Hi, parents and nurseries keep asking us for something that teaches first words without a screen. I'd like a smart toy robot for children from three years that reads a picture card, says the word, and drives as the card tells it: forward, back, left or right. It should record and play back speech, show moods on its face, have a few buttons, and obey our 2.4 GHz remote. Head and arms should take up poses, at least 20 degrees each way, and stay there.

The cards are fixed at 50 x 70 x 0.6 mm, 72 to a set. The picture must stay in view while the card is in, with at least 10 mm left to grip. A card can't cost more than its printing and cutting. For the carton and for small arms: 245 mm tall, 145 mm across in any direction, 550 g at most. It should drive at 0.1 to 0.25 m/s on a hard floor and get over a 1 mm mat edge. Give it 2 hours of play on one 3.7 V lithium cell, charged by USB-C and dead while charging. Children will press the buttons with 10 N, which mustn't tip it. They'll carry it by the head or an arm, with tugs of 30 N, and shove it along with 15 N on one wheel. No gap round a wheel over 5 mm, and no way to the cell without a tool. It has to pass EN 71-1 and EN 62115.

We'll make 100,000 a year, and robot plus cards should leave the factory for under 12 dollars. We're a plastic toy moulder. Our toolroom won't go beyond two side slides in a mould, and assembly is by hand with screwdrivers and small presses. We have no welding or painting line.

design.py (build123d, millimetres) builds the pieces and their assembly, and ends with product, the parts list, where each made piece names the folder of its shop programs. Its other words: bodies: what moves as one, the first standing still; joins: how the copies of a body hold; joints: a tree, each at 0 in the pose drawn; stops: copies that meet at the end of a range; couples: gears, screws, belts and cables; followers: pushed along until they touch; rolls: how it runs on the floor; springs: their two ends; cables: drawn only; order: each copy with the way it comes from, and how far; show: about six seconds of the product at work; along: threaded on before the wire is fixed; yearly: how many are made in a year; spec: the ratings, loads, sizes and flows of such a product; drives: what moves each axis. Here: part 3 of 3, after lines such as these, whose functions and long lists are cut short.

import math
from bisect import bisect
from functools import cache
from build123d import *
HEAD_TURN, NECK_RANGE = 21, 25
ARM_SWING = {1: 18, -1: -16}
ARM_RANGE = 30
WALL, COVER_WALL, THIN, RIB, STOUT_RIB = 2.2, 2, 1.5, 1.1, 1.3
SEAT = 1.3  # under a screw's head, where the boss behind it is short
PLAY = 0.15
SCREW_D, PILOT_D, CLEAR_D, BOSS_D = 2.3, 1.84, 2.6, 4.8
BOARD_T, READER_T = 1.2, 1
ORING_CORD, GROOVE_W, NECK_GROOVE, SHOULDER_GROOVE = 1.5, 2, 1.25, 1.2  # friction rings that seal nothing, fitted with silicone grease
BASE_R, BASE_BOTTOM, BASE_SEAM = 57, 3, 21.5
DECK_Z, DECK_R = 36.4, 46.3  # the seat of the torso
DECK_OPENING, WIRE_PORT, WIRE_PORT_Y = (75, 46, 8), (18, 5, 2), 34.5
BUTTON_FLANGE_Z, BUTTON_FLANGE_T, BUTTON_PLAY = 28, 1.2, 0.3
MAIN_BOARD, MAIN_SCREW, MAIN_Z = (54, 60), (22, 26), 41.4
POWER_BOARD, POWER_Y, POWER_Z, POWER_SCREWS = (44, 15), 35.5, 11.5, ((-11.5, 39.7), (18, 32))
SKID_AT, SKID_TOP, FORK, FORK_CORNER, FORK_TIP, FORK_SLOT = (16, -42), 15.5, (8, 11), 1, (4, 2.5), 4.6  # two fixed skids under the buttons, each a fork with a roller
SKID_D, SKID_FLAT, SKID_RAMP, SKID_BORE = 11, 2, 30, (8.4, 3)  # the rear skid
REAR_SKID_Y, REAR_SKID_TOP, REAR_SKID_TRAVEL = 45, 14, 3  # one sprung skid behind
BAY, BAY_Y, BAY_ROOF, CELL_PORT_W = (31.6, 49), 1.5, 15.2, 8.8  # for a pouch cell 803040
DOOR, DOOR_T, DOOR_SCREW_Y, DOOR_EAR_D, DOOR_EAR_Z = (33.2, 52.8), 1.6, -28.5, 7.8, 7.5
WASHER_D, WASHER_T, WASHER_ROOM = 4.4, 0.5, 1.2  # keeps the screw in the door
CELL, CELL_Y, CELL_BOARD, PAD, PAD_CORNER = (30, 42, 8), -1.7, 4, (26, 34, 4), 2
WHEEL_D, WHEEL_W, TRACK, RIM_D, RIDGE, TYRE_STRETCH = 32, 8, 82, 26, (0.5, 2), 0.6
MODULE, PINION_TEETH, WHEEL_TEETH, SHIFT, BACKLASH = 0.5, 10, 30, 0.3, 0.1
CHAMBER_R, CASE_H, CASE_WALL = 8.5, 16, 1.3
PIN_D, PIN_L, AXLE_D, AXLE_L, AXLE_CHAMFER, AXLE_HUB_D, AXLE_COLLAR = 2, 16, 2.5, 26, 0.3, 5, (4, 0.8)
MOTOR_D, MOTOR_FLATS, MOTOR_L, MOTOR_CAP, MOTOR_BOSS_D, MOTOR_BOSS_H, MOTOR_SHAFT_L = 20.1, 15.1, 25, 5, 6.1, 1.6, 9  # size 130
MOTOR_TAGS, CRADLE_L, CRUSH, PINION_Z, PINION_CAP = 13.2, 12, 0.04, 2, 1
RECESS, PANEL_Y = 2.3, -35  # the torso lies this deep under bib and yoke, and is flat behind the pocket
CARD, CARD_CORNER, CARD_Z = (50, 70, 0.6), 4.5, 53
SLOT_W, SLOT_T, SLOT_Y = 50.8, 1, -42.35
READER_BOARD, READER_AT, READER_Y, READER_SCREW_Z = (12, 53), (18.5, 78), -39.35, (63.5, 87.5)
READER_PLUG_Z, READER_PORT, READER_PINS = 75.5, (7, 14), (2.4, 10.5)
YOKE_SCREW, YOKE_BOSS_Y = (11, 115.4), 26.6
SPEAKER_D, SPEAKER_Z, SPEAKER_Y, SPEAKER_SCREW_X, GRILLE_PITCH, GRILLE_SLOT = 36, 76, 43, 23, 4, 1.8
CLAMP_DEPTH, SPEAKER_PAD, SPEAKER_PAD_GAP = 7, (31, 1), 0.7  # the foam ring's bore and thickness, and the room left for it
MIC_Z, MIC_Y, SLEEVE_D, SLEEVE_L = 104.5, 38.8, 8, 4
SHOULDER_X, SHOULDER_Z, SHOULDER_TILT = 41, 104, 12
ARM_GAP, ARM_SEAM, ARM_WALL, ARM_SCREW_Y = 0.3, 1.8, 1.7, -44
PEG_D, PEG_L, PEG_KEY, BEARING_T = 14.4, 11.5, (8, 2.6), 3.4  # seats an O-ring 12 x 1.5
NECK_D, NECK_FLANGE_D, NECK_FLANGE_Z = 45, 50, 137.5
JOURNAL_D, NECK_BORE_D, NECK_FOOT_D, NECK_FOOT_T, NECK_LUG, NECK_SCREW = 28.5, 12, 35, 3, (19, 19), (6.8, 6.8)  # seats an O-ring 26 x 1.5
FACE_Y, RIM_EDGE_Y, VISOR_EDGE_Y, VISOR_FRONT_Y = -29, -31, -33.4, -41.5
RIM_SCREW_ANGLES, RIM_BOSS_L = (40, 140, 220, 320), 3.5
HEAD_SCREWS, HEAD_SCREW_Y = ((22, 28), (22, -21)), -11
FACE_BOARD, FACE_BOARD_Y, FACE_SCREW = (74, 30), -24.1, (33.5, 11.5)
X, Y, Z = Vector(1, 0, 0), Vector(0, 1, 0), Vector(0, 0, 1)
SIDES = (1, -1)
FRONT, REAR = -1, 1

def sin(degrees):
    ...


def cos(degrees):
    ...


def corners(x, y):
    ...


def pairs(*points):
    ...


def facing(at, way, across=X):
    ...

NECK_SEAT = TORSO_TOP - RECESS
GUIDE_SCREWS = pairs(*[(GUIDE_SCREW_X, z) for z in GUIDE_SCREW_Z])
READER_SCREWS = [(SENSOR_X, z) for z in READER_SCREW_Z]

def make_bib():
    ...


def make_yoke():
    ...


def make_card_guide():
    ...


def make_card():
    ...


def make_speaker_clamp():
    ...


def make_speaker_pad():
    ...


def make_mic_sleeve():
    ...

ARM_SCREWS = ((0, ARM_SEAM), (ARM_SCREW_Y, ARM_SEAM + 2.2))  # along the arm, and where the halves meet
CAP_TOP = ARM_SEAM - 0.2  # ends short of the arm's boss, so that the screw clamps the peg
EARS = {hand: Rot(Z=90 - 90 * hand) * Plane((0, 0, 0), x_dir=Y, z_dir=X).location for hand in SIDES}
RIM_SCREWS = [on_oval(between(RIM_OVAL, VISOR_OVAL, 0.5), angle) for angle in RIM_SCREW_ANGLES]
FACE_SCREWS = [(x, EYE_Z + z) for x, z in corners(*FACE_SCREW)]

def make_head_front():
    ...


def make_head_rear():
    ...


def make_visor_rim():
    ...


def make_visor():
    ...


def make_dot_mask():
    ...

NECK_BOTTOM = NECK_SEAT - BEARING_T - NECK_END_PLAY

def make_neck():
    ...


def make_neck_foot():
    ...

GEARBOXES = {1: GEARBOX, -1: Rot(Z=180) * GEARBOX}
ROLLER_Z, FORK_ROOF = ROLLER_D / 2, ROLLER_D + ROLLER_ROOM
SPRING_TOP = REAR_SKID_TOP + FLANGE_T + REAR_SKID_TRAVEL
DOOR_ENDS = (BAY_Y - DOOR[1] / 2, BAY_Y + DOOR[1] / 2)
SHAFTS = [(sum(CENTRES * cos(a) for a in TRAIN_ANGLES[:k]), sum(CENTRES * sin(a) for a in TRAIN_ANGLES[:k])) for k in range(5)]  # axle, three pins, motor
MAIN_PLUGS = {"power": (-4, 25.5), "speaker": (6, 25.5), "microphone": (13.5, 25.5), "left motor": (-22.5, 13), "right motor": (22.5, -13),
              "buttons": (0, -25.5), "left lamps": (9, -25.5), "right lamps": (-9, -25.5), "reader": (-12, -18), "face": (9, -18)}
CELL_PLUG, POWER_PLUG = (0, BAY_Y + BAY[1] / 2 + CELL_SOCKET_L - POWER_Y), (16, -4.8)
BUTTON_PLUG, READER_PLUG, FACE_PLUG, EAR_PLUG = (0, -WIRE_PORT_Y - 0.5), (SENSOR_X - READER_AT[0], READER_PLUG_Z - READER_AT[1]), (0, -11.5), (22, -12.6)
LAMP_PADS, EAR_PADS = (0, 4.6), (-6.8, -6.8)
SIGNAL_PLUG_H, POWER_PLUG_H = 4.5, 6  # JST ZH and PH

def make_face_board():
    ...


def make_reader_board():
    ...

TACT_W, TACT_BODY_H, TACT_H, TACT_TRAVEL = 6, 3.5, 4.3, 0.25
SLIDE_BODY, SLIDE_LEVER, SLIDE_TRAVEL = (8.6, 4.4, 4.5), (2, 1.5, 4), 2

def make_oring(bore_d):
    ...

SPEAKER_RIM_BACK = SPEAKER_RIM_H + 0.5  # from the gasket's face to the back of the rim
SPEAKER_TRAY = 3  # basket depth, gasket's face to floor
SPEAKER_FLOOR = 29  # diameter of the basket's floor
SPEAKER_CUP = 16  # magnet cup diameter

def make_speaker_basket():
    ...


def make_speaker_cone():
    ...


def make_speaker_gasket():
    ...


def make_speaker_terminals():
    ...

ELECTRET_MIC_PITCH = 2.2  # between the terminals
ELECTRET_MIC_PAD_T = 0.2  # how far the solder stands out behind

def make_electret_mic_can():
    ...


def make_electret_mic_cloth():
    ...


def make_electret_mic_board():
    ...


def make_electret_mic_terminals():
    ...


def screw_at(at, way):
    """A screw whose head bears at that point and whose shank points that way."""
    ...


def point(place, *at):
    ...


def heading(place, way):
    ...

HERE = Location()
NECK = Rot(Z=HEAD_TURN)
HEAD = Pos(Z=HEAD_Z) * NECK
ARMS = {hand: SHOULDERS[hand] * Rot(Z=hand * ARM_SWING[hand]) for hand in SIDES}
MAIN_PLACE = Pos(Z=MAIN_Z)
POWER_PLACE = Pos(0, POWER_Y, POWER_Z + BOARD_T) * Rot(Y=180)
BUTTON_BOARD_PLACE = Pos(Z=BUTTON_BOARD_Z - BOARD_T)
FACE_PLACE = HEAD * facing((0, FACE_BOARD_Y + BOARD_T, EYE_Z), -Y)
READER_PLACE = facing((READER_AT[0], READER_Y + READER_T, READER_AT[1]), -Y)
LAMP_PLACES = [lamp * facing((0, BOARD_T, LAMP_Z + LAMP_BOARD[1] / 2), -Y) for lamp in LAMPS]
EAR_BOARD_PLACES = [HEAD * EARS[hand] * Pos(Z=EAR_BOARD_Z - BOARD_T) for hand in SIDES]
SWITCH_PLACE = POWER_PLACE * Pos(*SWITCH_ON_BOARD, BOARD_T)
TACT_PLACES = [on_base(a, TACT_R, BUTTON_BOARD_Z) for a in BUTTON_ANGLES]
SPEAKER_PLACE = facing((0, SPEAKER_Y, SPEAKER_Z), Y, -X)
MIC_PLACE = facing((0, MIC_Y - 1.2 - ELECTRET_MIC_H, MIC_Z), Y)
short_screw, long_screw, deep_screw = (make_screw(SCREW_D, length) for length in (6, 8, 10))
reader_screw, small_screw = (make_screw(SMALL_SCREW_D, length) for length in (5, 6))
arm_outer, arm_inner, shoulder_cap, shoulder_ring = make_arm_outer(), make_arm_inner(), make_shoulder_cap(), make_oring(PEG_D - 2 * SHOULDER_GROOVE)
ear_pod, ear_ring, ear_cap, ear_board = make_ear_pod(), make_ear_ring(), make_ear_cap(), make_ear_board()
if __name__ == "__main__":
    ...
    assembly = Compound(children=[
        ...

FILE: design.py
        HERE * make_bib(),  # Bib-1
        HERE * make_yoke(),  # Yoke-1
        *[screw_at((x, side * (YOKE_BOSS_Y - SEAT), z), Y * side) * short_screw for side in (FRONT, REAR) for x, z in pairs(YOKE_SCREW)],  # Yoke screw
        HERE * make_card_guide(),  # Card guide-1
        *[screw_at((x, PANEL_Y + WALL + 0.3, z), -Y) * deep_screw for x, z in GUIDE_SCREWS],  # Bib screw
        READER_PLACE * make_reader_board(),  # Reader board-1
        *[screw_at((x, READER_Y, z), Y) * reader_screw for x, z in READER_SCREWS],  # Reader screw
        facing((0, SLOT_Y + CARD[2] / 2, CARD_Z + CARD[1] / 2), -Y) * make_card(),  # Card-1
        SPEAKER_PLACE * make_speaker_basket(),  # Speaker basket-1
        SPEAKER_PLACE * make_speaker_cone(),  # Speaker cone-1
        SPEAKER_PLACE * make_speaker_gasket(),  # Speaker gasket-1
        SPEAKER_PLACE * make_speaker_terminals(),  # Speaker terminals-1
        SPEAKER_PLACE * Pos(Z=-SPEAKER_RIM_BACK - SPEAKER_PAD[1]) * make_speaker_pad(),  # Speaker pad-1
        SPEAKER_PLACE * Pos(Z=-CLAMP_DEPTH) * make_speaker_clamp(),  # Speaker clamp-1
        *[screw_at((hand * SPEAKER_SCREW_X, SPEAKER_Y - CLAMP_DEPTH - THIN, SPEAKER_Z), Y) * long_screw for hand in SIDES],  # Speaker screw
        facing((0, MIC_Y, MIC_Z), Y) * make_mic_sleeve(),  # Microphone sleeve-1
        MIC_PLACE * make_electret_mic_can(),  # Microphone can-1
        MIC_PLACE * make_electret_mic_cloth(),  # Microphone cloth-1
        MIC_PLACE * make_electret_mic_board(),  # Microphone board-1
        MIC_PLACE * make_electret_mic_terminals(),  # Microphone terminals-1
        *[ARMS[hand] * arm_outer for hand in SIDES],  # Arm outer
        *[ARMS[hand] * arm_inner for hand in SIDES],  # Arm inner
        *[ARMS[hand] * Pos(Z=GROOVE_W / 2 - PEG_L) * shoulder_ring for hand in SIDES],  # Shoulder ring
        *[ARMS[hand] * shoulder_cap for hand in SIDES],  # Shoulder cap
        *[ARMS[hand] * screw_at((0, 0, CAP_TOP - THIN), Z) * deep_screw for hand in SIDES],  # Shoulder screw
        *[ARMS[hand] * screw_at((0, ARM_SCREW_Y, ARM_SCREWS[1][1] - THIN), Z) * long_screw for hand in SIDES],  # Arm screw
        NECK * make_neck(),  # Neck-1
        NECK * Pos(Z=NECK_BOTTOM) * make_neck_foot(),  # Neck foot-1
        *[NECK * screw_at((*at, NECK_BOTTOM - NECK_FOOT_T), Z) * long_screw for at in corners(*NECK_SCREW)],  # Neck screw
        Pos(Z=NECK_BOTTOM + GROOVE_W / 2) * make_oring(JOURNAL_D - 2 * NECK_GROOVE),  # Neck ring-1
        HEAD * make_head_front(),  # Head front-1
        HEAD * make_head_rear(),  # Head rear-1
        *[HEAD * screw_at((x, HEAD_SCREW_Y + THIN, z), -Y) * long_screw for x, z in pairs(*HEAD_SCREWS)],  # Head screw
        HEAD * make_visor_rim(),  # Visor rim-1
        HEAD * make_visor(),  # Visor-1
        HEAD * make_dot_mask(),  # Dot mask-1
        *[HEAD * screw_at((x, FACE_Y + RIM_BOSS_L + THIN, z), -Y) * small_screw for x, z in RIM_SCREWS],  # Rim screw
        FACE_PLACE * make_face_board(),  # Face board-1
        *[HEAD * screw_at((x, FACE_BOARD_Y + BOARD_T, z), -Y) * small_screw for x, z in FACE_SCREWS],  # Face screw
        *[HEAD * EARS[hand] * ear_pod for hand in SIDES],  # Ear pod
        *[HEAD * EARS[hand] * ear_ring for hand in SIDES],  # Ear ring
        *[HEAD * EARS[hand] * ear_cap for hand in SIDES],  # Ear cap
        *[place * ear_board for place in EAR_BOARD_PLACES],  # Ear board
        *[place * screw_at((0, 0, 0), Z) * long_screw for place in EAR_BOARD_PLACES],  # Ear screw
    ])


# ================================================================ the product
WHITE, GREY, DARK_GREY, BLACK, LIGHT_BLUE = "#e6e3ea plastic", "#62686c plastic", "#45494c plastic", "#17171a plastic", "#7f9cff translucent"
HANDS = {1: "left", -1: "right"}
MOTOR_NAME = "small brushed DC motor 130, 6 V, 12500 rpm, knurled shaft"
TACT_NAME = "tactile switch 6 x 6 x 4.3, surface mount, 1.6 N"
SLIDE_NAME = "slide switch SPDT, 8.6 x 4.4, 2 mm travel, lever 4"
SPEAKER_NAME = "small loudspeaker 36 x 5.5, 8 ohm, 0.5 W"
MIC_NAME = "electret microphone capsule 6 x 2.7, solder pads, -42 dB"
MADE = {
    ("ABS", WHITE): ["Head front", "Head rear", "Neck", "Torso front", "Torso rear", "Arm outer", "Arm inner", "Speaker clamp"],
    ("ABS", GREY): ["Visor rim", "Ear pod", "Ear cap", "Bib", "Yoke", "Base upper", "Base lower", "Battery door"],
    ("ABS", DARK_GREY): ["Button"],
    ("ABS", BLACK): ["Dot mask", "Card guide"],
    ("PC", "#0b0b16 clear"): ["Visor"],
    ("PC", LIGHT_BLUE): ["Ear ring", "Light strip"],
    ("acetal (POM)", "white plastic"): ["Gearbox case", "Gearbox cover", "Pinion", "Stepped gear", "Output gear", "Shoulder cap", "Neck foot"],
    ("acetal (POM)", BLACK): ["Skid", "Skid roller", "Rear skid", "Wheel"],
    ("TPE", "black rubber"): ["Tyre"],
    ("silicone", "black rubber"): ["Microphone sleeve"],
    ("foam", "black foam"): ["Cell pad", "Speaker pad"],
    ("card", "#cf3a36 paint"): ["Card"],
    ("stainless steel 304", "stainless steel"): ["Skid spring"],
    ("cold-heading steel C10C", "nickel"): ["Axle"],
    ("FR4", "green"): ["Main board", "Power board", "Button board", "Lamp board", "Reader board", "Face board", "Ear board"],
}
SCREWS = {
    "2.3x8": ["Door", "Base", "Gearbox", "Drive", "Torso", "Speaker", "Arm", "Neck", "Head", "Ear"],
    "2.3x6": ["Button board", "Main board", "Power board", "Skid", "Yoke"],
    "2.3x10": ["Bib", "Waist", "Shoulder"], "2x6": ["Rim", "Face"], "2x5": ["Reader"],
}
pieces = {name: {"folder": name.lower().replace(" ", "_"), "material": material, "finish": finish} for (material, finish), names in MADE.items() for name in names}
pieces |= {f"{name} screw": {"bought": f"TAPPING {size}"} for size, names in SCREWS.items() for name in names}
pieces |= {
    "Motor": {"bought": MOTOR_NAME, "material": "steel", "finish": "zinc steel", "grams": 16.6},
    "Motor shaft": {"bought": MOTOR_NAME, "material": "steel", "finish": "steel", "grams": 0.27},
    "Gear pin": {"bought": f"ISO2338 {PIN_D}x{PIN_L}"},
    "Skid pin": {"bought": f"ISO2338 {PIN_D}x{FORK[0]}"},
    "Cell": {"bought": "lithium pouch cell 803040, 3.7 V, 1 Ah, 8 x 30 x 42, with protection board and 10k thermistor, three leads", "material": "cell in aluminium foil", "finish": "aluminium", "grams": 19},
    "Speaker basket": {"bought": SPEAKER_NAME, "material": "zinc steel", "finish": "zinc steel", "grams": 8.5},
    "Speaker cone": {"bought": SPEAKER_NAME, "material": "paper or polyester film", "finish": "black", "grams": 0.26, "flexible": True},
    "Speaker gasket": {"bought": SPEAKER_NAME, "material": "grey board", "finish": "grey", "grams": 0.15},
    "Speaker terminals": {"bought": SPEAKER_NAME, "material": "epoxy board with solder pads", "finish": "green", "grams": 0.057},
    "Microphone can": {"bought": MIC_NAME, "material": "aluminium", "finish": "aluminium", "grams": 0.16},
    "Microphone cloth": {"bought": MIC_NAME, "material": "polyester cloth", "finish": "black", "grams": 0.001},
    "Microphone board": {"bought": MIC_NAME, "material": "glass epoxy board", "finish": "green", "grams": 0.084},
    "Microphone terminals": {"bought": MIC_NAME, "material": "tinned copper", "finish": "tin", "grams": 0.004},
    "Tactile switch": {"bought": TACT_NAME, "material": "pa6", "finish": "black plastic", "grams": 0.25},
    "Tactile plunger": {"bought": TACT_NAME, "material": "pom", "finish": "grey plastic", "grams": 0.025},
    "Slide switch": {"bought": SLIDE_NAME, "material": "zinc steel", "finish": "zinc steel", "grams": 0.37},
    "Slide lever": {"bought": SLIDE_NAME, "material": "pom", "finish": "black plastic", "grams": 0.04},
    "Door washer": {"bought": f"nylon retaining washer {SCREW_D} x {WASHER_D} x {WASHER_T}", "material": "pa6", "finish": "white plastic", "grams": 0.006},
    "Neck ring": {"bought": f"ORING {JOURNAL_D - 2 * NECK_GROOVE:g}x{ORING_CORD}"},
    "Shoulder ring": {"bought": f"ORING {PEG_D - 2 * SHOULDER_GROOVE:g}x{ORING_CORD}"},
}
pieces["Card"]["flexible"] = True  # thin board: it leans in the funnel to pass the visor, and bends 3 with the head at its stop


def copies(name, *numbers):
    """Copy 1, or the copies from the first number to the last."""
    first, last = (numbers[0], numbers[-1]) if numbers else (1, 1)
    return [f"{name}-{k}" for k in range(first, last + 1)]


def put(names, way=None, travel=30, place=HERE):
    return {"put": names} if way is None else {"put": names, "from": heading(place, way), "travel": travel}


def group(name, *steps):
    return {"group": name, "steps": list(steps)}


bodies = {"frame": ["Base lower-1"], "card": ["Card-1"], "switch": ["Slide lever-1"], "rear skid": ["Rear skid-1"],
          "head": [*(f"{name}-1" for name in ("Neck", "Neck foot", "Neck ring", "Head front", "Head rear", "Visor rim", "Visor", "Dot mask", "Face board")),
                   *(copy for name in ("Head screw", "Rim screw", "Face screw", "Neck screw") for copy in copies(name, 1, 4)),
                   *(copy for name in ("Ear pod", "Ear ring", "Ear cap", "Ear board", "Ear screw") for copy in copies(name, 1, 2))]}
joins = [["Slide switch-1", "Power board-1", "solder"], ["Cell pad-1", "Base lower-1", "glue"],
         ["Microphone can-1", "Microphone sleeve-1", "press"], ["Microphone sleeve-1", "Torso rear-1", "press"]]
joints = [
    {"name": "neck", "type": "hinge", "on": "frame", "moves": "head", "at": [0, 0, NECK_SEAT], "axis": [0, 0, 1],
     "range": [-NECK_RANGE - HEAD_TURN, NECK_RANGE - HEAD_TURN], "holds_by": ["Neck ring-1", "Torso rear-1"]},
    {"name": "card", "type": "slide", "on": "frame", "moves": "card", "at": [0, SLOT_Y, CARD_Z], "axis": [0, 0, 1], "range": [0, 58], "comes_out": True, "after": {"neck": -HEAD_TURN}},
    {"name": "power switch", "type": "slide", "on": "frame", "moves": "switch", "at": point(SWITCH_PLACE, 0, 0, SLIDE_BODY[2]), "axis": heading(SWITCH_PLACE, X), "range": [0, SLIDE_TRAVEL]},
    {"name": "rear skid", "type": "slide", "on": "frame", "moves": "rear skid", "at": [0, REAR_SKID_Y, REAR_SKID_TOP], "axis": [0, 0, 1], "range": [0, REAR_SKID_TRAVEL]},
]
stops = [{"joint": "neck", "at": end - HEAD_TURN, "between": ["Neck foot-1", "Torso rear-1"]} for end in (-NECK_RANGE, NECK_RANGE)]
stops.append({"joint": "card", "at": 0, "between": ["Card-1", "Card guide-1"]})
stops += [{"joint": "rear skid", "at": end, "between": ["Rear skid-1", shell]} for end, shell in ((0, "Base lower-1"), (REAR_SKID_TRAVEL, "Base upper-1"))]
springs = [{"copy": "Skid spring-1", "from": ["rear skid", [0, REAR_SKID_Y, SKID_BORE[1]]], "to": ["frame", [0, REAR_SKID_Y, SPRING_TOP]]}]
couples, drives, sub_assemblies = [], [], []

for n, place in enumerate(TACT_PLACES, 1):
    bodies[f"button {n}"] = [f"Button-{n}"]
    bodies[f"plunger {n}"] = [f"Tactile plunger-{n}"]
    joins.append([f"Tactile switch-{n}", "Button board-1", "solder"])
    joints += [{"name": f"{part} {n}", "type": "slide", "on": "frame", "moves": f"{part} {n}", "at": point(place, 0, 0, TACT_H), "axis": [0, 0, -1], "range": [start, TACT_TRAVEL]}
               for part, start in (("button", -BUTTON_PLAY), ("plunger", 0))]
followers = [{"joint": f"plunger {n}", "between": [f"Tactile plunger-{n}", f"Button-{n}"], "toward": -1} for n in (1, 2, 3)]

for n, (hand, side) in enumerate(HANDS.items(), 1):
    box, arm, ear = GEARBOXES[hand], ARMS[hand], HEAD * EARS[hand]
    gears = copies("Stepped gear", 3 * n - 2, 3 * n)
    train = [(f"{side} wheel", f"Output gear-{n}"), *((f"{side} gear {k}", gear) for k, gear in enumerate(gears, 1)), (f"{side} motor", f"Pinion-{n}")]
    bodies |= {name: [gear] for name, gear in train}
    bodies[f"{side} wheel"] += [f"Axle-{n}", f"Wheel-{n}", f"Tyre-{n}"]
    bodies[f"{side} motor"] += [f"Motor shaft-{n}"]
    joins += [[f"Axle-{n}", f"Output gear-{n}", "press"], [f"Axle-{n}", f"Wheel-{n}", "press"], [f"Motor shaft-{n}", f"Pinion-{n}", "press"], [f"Motor-{n}", f"Gearbox case-{n}", "press"]]
    joins.append([f"Tyre-{n}", f"Wheel-{n}", "press"])  # the tyre is stretched over the rim and its ridge
    joints += [{"name": name, "type": "hinge", "on": "frame", "moves": name, "at": point(box, *SHAFTS[k], CASE_H / 2), "axis": [1, 0, 0]} for k, (name, _) in enumerate(train)]
    couples += [{"follows": fast[0], "drive": slow[0], "ratio": -WHEEL_TEETH / PINION_TEETH, "between": [fast[1], slow[1]]} for slow, fast in zip(train, train[1:])]
    # On 3.7 V the motor gives 0.6 N mm running, 1.9 N mm stalled and 7600 rpm free; through 81 to 1 at 65 per cent that is 94 rpm, or 0.16 m/s.
    drives.append({"joint": f"{side} wheel", "by": [f"Motor-{n}", f"Motor shaft-{n}"], "rated": 0.03, "peak": 0.1, "speed": 560, "brake": False})

    bodies[f"{side} roller"] = [f"Skid roller-{n}"]
    joins.append([f"Skid pin-{n}", f"Skid-{n}", "press"])
    joints.append({"name": f"{side} roller", "type": "hinge", "on": "frame", "moves": f"{side} roller", "at": [hand * SKID_AT[0], SKID_AT[1], ROLLER_Z], "axis": [1, 0, 0]})

    bodies[f"{side} arm"] = [f"{name}-{n}" for name in ("Arm outer", "Arm inner", "Shoulder ring", "Shoulder cap", "Shoulder screw", "Arm screw")]
    back, ahead = ARM_RANGE - ARM_SWING[hand], -ARM_RANGE - ARM_SWING[hand]
    joints.append({"name": f"{side} shoulder", "type": "hinge", "on": "frame", "moves": f"{side} arm", "at": point(arm, 0, 0, 0), "axis": heading(arm, Z * hand),
                   "range": [ahead, back], "holds_by": [f"Shoulder ring-{n}", "Torso front-1"]})
    stops += [{"joint": f"{side} shoulder", "at": end, "between": [f"Arm inner-{n}", shell]} for end, shell in ((ahead, "Torso front-1"), (back, "Torso rear-1"))]

    sub_assemblies += [
        group(f"{side} skid", put([f"Skid-{n}"]), put([f"Skid roller-{n}"], -Z, 12), put([f"Skid pin-{n}"], X * hand, 10)),
        group(f"{side} axle", put([f"Axle-{n}"]), put([f"Output gear-{n}"], -Z, 20, box)),
        group(f"{side} wheel", put([f"Wheel-{n}"]), put([f"Tyre-{n}"], Z, 12, box)),
        group(f"{side} motor", put([f"Motor-{n}", f"Motor shaft-{n}"]), put([f"Pinion-{n}"], Z, 10, box)),
        group(f"{side} drive", put([f"Gearbox case-{n}"]), put([f"@{side} motor"], -Z, 30, box),
              put(copies("Gear pin", 3 * n - 2, 3 * n), Z, 20, box), *(put([gear], Z, 20, box) for gear in reversed(gears)), put([f"@{side} axle"], Z, 20, box),
              put([f"Gearbox cover-{n}"], Z, 20, box), put(copies("Gearbox screw", 3 * n - 2, 3 * n), Z, 20, box), put([f"@{side} wheel"], Z, 15, box)),
        group(f"{side} arm", put([f"Arm outer-{n}"]), put([f"Arm inner-{n}"], -Z, 15, arm), put([f"Arm screw-{n}"], -Z, 15, arm), put([f"Shoulder ring-{n}"], -Z, 10, arm),
              put([f"Shoulder cap-{n}"], -Z, 20, arm), put([f"Shoulder screw-{n}"], -Z, 30, arm)),
        group(f"{side} ear", put([f"Ear pod-{n}"]), put([f"Ear ring-{n}"], Z, 10, ear), put([f"Ear cap-{n}"], Z, 12, ear), put([f"Ear board-{n}"], -Z, 20, ear), put([f"Ear screw-{n}"], -Z, 20, ear)),
    ]

order = [
    *sub_assemblies,
    group("power", put(["Power board-1"]), put(["Slide switch-1", "Slide lever-1"], -Z, 10)),
    group("keys", put(["Button board-1"]), *(put([f"Tactile switch-{n}", f"Tactile plunger-{n}"], Z, 10) for n in (1, 2, 3))),
    group("display", put(["Dot mask-1"]), put(["Face board-1"], Y, 15, HEAD), put(copies("Face screw", 1, 4), Y, 15, HEAD)),
    group("neck", put(["Neck-1"]), put(["Neck ring-1"], -Z, 10), put(["Neck foot-1"], -Z, 10), put(copies("Neck screw", 1, 4), -Z, 15)),
    group("head", put(["Head front-1"]), put(["@display"], -Y, 20, HEAD), put(["Visor-1"], -Y, 20, HEAD), put(["Visor rim-1"], -Y, 25, HEAD), put(copies("Rim screw", 1, 4), Y, 40, HEAD),
          put(["@left ear"], Y, 30, HEAD), put(["@right ear"], Y, 30, HEAD), put(["@neck"], Y, 30, HEAD), put(["Head rear-1"], Y, 50, HEAD), put(copies("Head screw", 1, 4), Y, 65, HEAD)),
    group("microphone", put(["Microphone sleeve-1"]), put([f"Microphone {part}-1" for part in ("can", "cloth", "board", "terminals")], -Y, 10)),
    group("back", put(["Torso rear-1"]), put(["Yoke-1"], Y, 45), put(copies("Yoke screw", 3, 4), -Y, 50), put([f"Speaker {part}-1" for part in ("basket", "cone", "gasket", "terminals")], -Y, 65),
          put(["Speaker pad-1"], -Y, 65), put(["Speaker clamp-1"], -Y, 65), put(copies("Speaker screw", 1, 2), -Y, 65), put(["@microphone"], -Y, 60)),
    group("deck", put(["Base upper-1"]), put(copies("Button", 1, 3), -Z, 20), put(["@keys"], -Z, 15), put(copies("Button board screw", 1, 2), -Z, 15)),
    group("door", put(["Battery door-1"]), put(["Door washer-1"], Z, 10)),
    # Front shell and head lie face down in a nest: neck and pegs rest in their half bores until the back is on.
    group("body", put(["Torso front-1"]), put(["Reader board-1"], -Y, 20), put(copies("Reader screw", 1, 2), -Y, 20), put(["Card guide-1"], -Y, 25), put(["Bib-1"], -Y, 55),
          put(copies("Bib screw", 1, 4), Y, 45), put(copies("Yoke screw", 1, 2), Y, 40),
          put(["@head"], Y, 40), put(["@left arm"], Y, 50), put(["@right arm"], Y, 50), put(["@back"], Y, 70), put(copies("Torso screw", 1, 4), Y, 70)),
    put(["Base lower-1"]), put(["@left skid"], -Z, 20), put(["@right skid"], -Z, 20), put(copies("Skid screw", 1, 2), Z, 30), put(["@power"], Z, 30), put(copies("Power board screw", 1, 2), Z, 25),
    put(["Rear skid-1"], Z, 35), put(["Skid spring-1"], Z, 35),
    put(["@left drive"], Z, 45), put(["@right drive"], Z, 45), put(copies("Drive screw", 1, 4), Z, 30), put(copies("Lamp board", 1, 4), Z, 20), put(copies("Light strip", 1, 2), Z, 15),
    put(["@deck"], Z, 30), put(copies("Base screw", 1, 4), -Z, 35), put(["Main board-1"], Z, 15), put(copies("Main board screw", 1, 4), Z, 15),
    put(["@body"], Z, 40), put(copies("Waist screw", 1, 4), -Z, 45), put(["Cell pad-1"], -Z, 20), put(["Cell-1"], -Z, 20),
    {"put": ["@door"], "turn": {"at": [0, DOOR_ENDS[1] + PLAY, BASE_BOTTOM], "axis": [1, 0, 0], "angle": 20}, "from": [0, -cos(20), -sin(20)], "travel": 25},
    put(["Door screw-1"], -Z, 15), put(["Card-1"], Z, 60),
]

SIGNAL_WIRE, POWER_WIRE = 0.9, 1.1  # over the insulation: 28 and 26 AWG
COLOURS = ("red", "black", "yellow", "white", "green", "blue", "orange")
ZH, PH = 1.5, 2  # pitch of the plugs
LOOP_Z = MAIN_Z + BOARD_T + 8  # leads rise this far beside the main board before they turn down into their plugs


def via(at, way, across, place=HERE, body="frame"):
    """A point that a harness passes; across is the step from one core to the next."""
    return body, place, Vector(at), way, across


def harness(cores, d, *route, colours=COLOURS):
    return [{"d": d, "finish": f"{colours[k]} plastic",
             "through": [[body, point(place, *(at + across * (k - (cores - 1) / 2))), heading(place, way)] for body, place, at, way, across in route]} for k in range(cores)]


def main_plug(name, way, across):
    return via((*MAIN_PLUGS[name], BOARD_T + (POWER_PLUG_H if across.length == PH else SIGNAL_PLUG_H)), way, across, MAIN_PLACE)


def over(x, y0, y1, z, way=1):
    """Spare length: a harness that rises (1) or falls (-1) at y0 turns in a half circle, and goes back at y1."""
    r, across = (y1 - y0) / 2, X * ZH
    return [via((x, y0, z), Z * way, across), via((x, y0 + r, z + way * abs(r)), Y * math.copysign(1, r), across), via((x, y1, z), -Z * way, across)]


def up_front(name, x):
    """From the front port up between the main board and the reader's wall, and over into a plug."""
    plug_x, plug_y = MAIN_PLUGS[name]
    y, z = -MAIN_BOARD[1] / 2 - 1.8, MAIN_Z + BOARD_T + SIGNAL_PLUG_H
    return [via((x, -WIRE_PORT_Y, DECK_Z - 1), Z, X), via((plug_x, y, z), Z, X * ZH), via((plug_x, (y + plug_y) / 2, z + (plug_y - y) / 2), Y, X * ZH), main_plug(name, -Z, X * ZH)]


# Rails: VBAT, the cell behind its own protection and a resettable fuse, 3.7 V, at most 0.4 A on average in play and 1.4 A for a moment when both motors stall;
#   VSYS, the same behind the slide switch's transistors on the power board, off while VBUS is there; +3V3, 0.12 A from the main board's regulator;
#   VBUS, 5 V and 0.26 A from the USB-C socket to the charger, which reads the cell's thermistor on the middle core and lights a red or a green lamp.
# Motors: each on a bridge of four 4 A transistors and two gate drivers on the main board, by two cores of 26 AWG. The controller starts them softly, reads each one's
#   current on a shunt (0.2 A running, 0.45 to 0.55 A stalled), and switches off one that takes over 0.35 A for half a second.
# Card sensors: three analogue inputs and a switch for their emitters, six cores. Buttons: three inputs, four cores. Microphone: analogue input, two cores.
# Speaker: PAM8302 amplifier, two cores. Eyes: the face board's shift registers and transistors, seven cores through the neck. Ear and base lamps: one low-side switch, two cores each.
# Every harness runs from pin 1 to pin 1, which the red core marks; the cell's plug has minus, thermistor and plus on pins 1 to 3.
# The body's four harnesses have 50 or more to spare, so that their plugs are reached with the body lifted; the cell is plugged in before it is laid in its bay.
# Each core ends at its socket or pad; the plugs' shells, and the dab of glue that relieves each soldered end, are left out
CELL_END, CELL_TOP, CELL_LOOP = CELL_Y + CELL[1] / 2, BASE_BOTTOM + DOOR_T + CELL[2], (-9, 10.8, 3.5)  # the lead's spare loop behind the cell: x, z and radius
cables = [
    *harness(3, POWER_WIRE, via((11, CELL_END - 2, CELL_TOP - 0.3), Z * 0.3 - X, Y * 1.2),
             *(via((CELL_LOOP[0] - CELL_LOOP[2] * sin(a), CELL_END + 2.2, CELL_LOOP[1] + CELL_LOOP[2] * cos(a)), -X * cos(a) - Z * sin(a), Y * 1.2) for a in (0, 90, 180)),
             via((0, BAY_Y + BAY[1] / 2, POWER_Z - 2.4), Y, -X * PH), colours=("black", "yellow", "red")),
    *harness(3, POWER_WIRE, via((*POWER_PLUG, -POWER_PLUG_H), -Z, -X * PH, POWER_PLACE), via((MAIN_PLUGS["power"][0], WIRE_PORT_Y, DECK_Z - 2), Z, X * PH),
             via((MAIN_PLUGS["power"][0], WIRE_PORT_Y, LOOP_Z - 2), Z, X * PH), via((MAIN_PLUGS["power"][0], 30, LOOP_Z + 2.5), -Y, X * PH), main_plug("power", -Z, X * PH), colours=("black", "black", "red")),
    *harness(4, SIGNAL_WIRE, via((*BUTTON_PLUG, BOARD_T + SIGNAL_PLUG_H), Z, X * ZH, BUTTON_BOARD_PLACE), *up_front("buttons", 0)),
    *harness(6, SIGNAL_WIRE, via((*READER_PLUG, -SIGNAL_PLUG_H), -Z, Y * ZH, READER_PLACE), via((14, -27, READER_PLUG_Z), -X, Z * ZH), via((1, -27, READER_PLUG_Z), -X, Z * ZH),
             *over(-9, -27, -18, 86), main_plug("reader", -Z, X * ZH), colours=COLOURS[5::-1]),
    *harness(2, SIGNAL_WIRE, via((0, -(SPEAKER_FLOOR + SPEAKER_CUP) / 4, -SPEAKER_TRAY - 1.3), -Z, -X * SPEAKER_CUP * 0.2, SPEAKER_PLACE), via((0, 33, 70), Z, X * 2), *over(1, 33, 24, 86), main_plug("speaker", -Z, X * ZH)),
    *harness(2, SIGNAL_WIRE, via((0, 0, -ELECTRET_MIC_PAD_T), -Z, X * ELECTRET_MIC_PITCH, MIC_PLACE), via((8, 20, MIC_Z - 12), -Z, X), *over(13, 20, 12, 62, -1), *over(17, 12, 25.5, 78),
             main_plug("microphone", -Z, X * ZH)),
    *harness(7, SIGNAL_WIRE, main_plug("face", Z, X * ZH), *over(9, -18, -8, 76), *over(5, -8, 3, 59, -1), via((-3, 3, SHOULDER_Z - 22), Z, X + Y * 0.6), via((0, 0, SHOULDER_Z), Z, Y * 1.3), via((0, 0, NECK_FLANGE_Z), Z, Y * 0.6 - X, NECK, "head"),
             via((*FACE_PLUG, -SIGNAL_PLUG_H), Z, -X * ZH, FACE_PLACE, "head")),
]
for n, (hand, side) in enumerate(HANDS.items()):
    turn, edge = Rot(Z=90 - 90 * hand), MAIN_BOARD[0] / 2 + 3
    x, y = MAIN_PLUGS["left motor"]
    cables += harness(2, POWER_WIRE, via((SHAFTS[4][0], SHAFTS[4][1] + 1, -MOTOR_L - 2), Y, X * MOTOR_TAGS, GEARBOXES[hand]), via((-18, y, DECK_Z + 1.8), -X, Y * 4, turn),
                      via((4.5 - edge, y, DECK_Z + 1.8), -X, Y * 4, turn), via((-edge, y, DECK_Z + 6.3), Z, Y * 3, turn), via((-edge, y, LOOP_Z - 2), Z, Y * PH, turn),
                      via(((x - edge) / 2, y, LOOP_Z - 2 + (x + edge) / 2), X, Y * PH, turn), main_plug(f"{side} motor", -Z, Y * hand * PH))
    front, rear = LAMP_PLACES[n], LAMP_PLACES[n + 2]
    cables += harness(2, SIGNAL_WIRE, via((*LAMP_PADS, BOARD_T), Z, X * 3, front), via((hand * 39.5, -31, 27), -X * hand - Y, X - Y * hand), via((hand * 30, -37, 27.5), -X * hand, -Y * hand),
                      via((hand * 13.5, -36.5, 28), -X * hand, -Y * hand), *up_front(f"{side} lamps", hand * 6.5))
    cables += harness(2, SIGNAL_WIRE, via((*LAMP_PADS, 0), -Z, X * 3, front), *(via((hand * (TRACK + WHEEL_W + 6.6) / 2, y, 26), Y, across * ZH) for y, across in ((-12, X), (0, Z), (12, -X))),
                      via((*LAMP_PADS, 0), Z, X * 3, rear))  # half a twist, since the rear board faces the other way
    cables += harness(2, SIGNAL_WIRE, via((hand * EAR_PLUG[0], EAR_PLUG[1], -SIGNAL_PLUG_H), -Z, -X * ZH, FACE_PLACE, "head"), via((*EAR_PADS, -14), Z, X * ZH, EAR_BOARD_PLACES[n], "head"),
                      via((*EAR_PADS, 0), Z, X * 3, EAR_BOARD_PLACES[n], "head"))

product = {
    "name": "Smart card reading toy robot",
    "yearly": 100000,
    "pieces": pieces,
    "bodies": bodies,
    "joins": joins,
    "joints": joints,
    "stops": stops,
    "couples": couples,
    "followers": followers,
    "drives": drives,
    "springs": springs,
    "rolls": {"along": [0, -1, 0], "wheels": [["left wheel", "Tyre-1"], ["right wheel", "Tyre-2"], ["left roller", "Skid roller-1"], ["right roller", "Skid roller-2"]]},
    "cables": cables,
    "order": order,
    "show": [{"move": {"neck": -HEAD_TURN - 20, "left shoulder": -40, "right shoulder": 40}, "seconds": 0.7}, {"move": {"neck": -HEAD_TURN}, "seconds": 0.4},
             {"move": {"button 2": TACT_TRAVEL}, "seconds": 0.2}, {"light": True, "seconds": 0.2},
             {"move": {"card": 45, "button 2": 0}, "seconds": 0.6}, {"move": {"card": 0}, "seconds": 0.7},
             {"move": {"roll": 250}, "seconds": 2}, {"move": {"roll": 100}, "seconds": 1.2}],
    "spec": {"size": [128, 114, 220], "grams": 480, "volts": 3.7, "run_hours": 2},
}
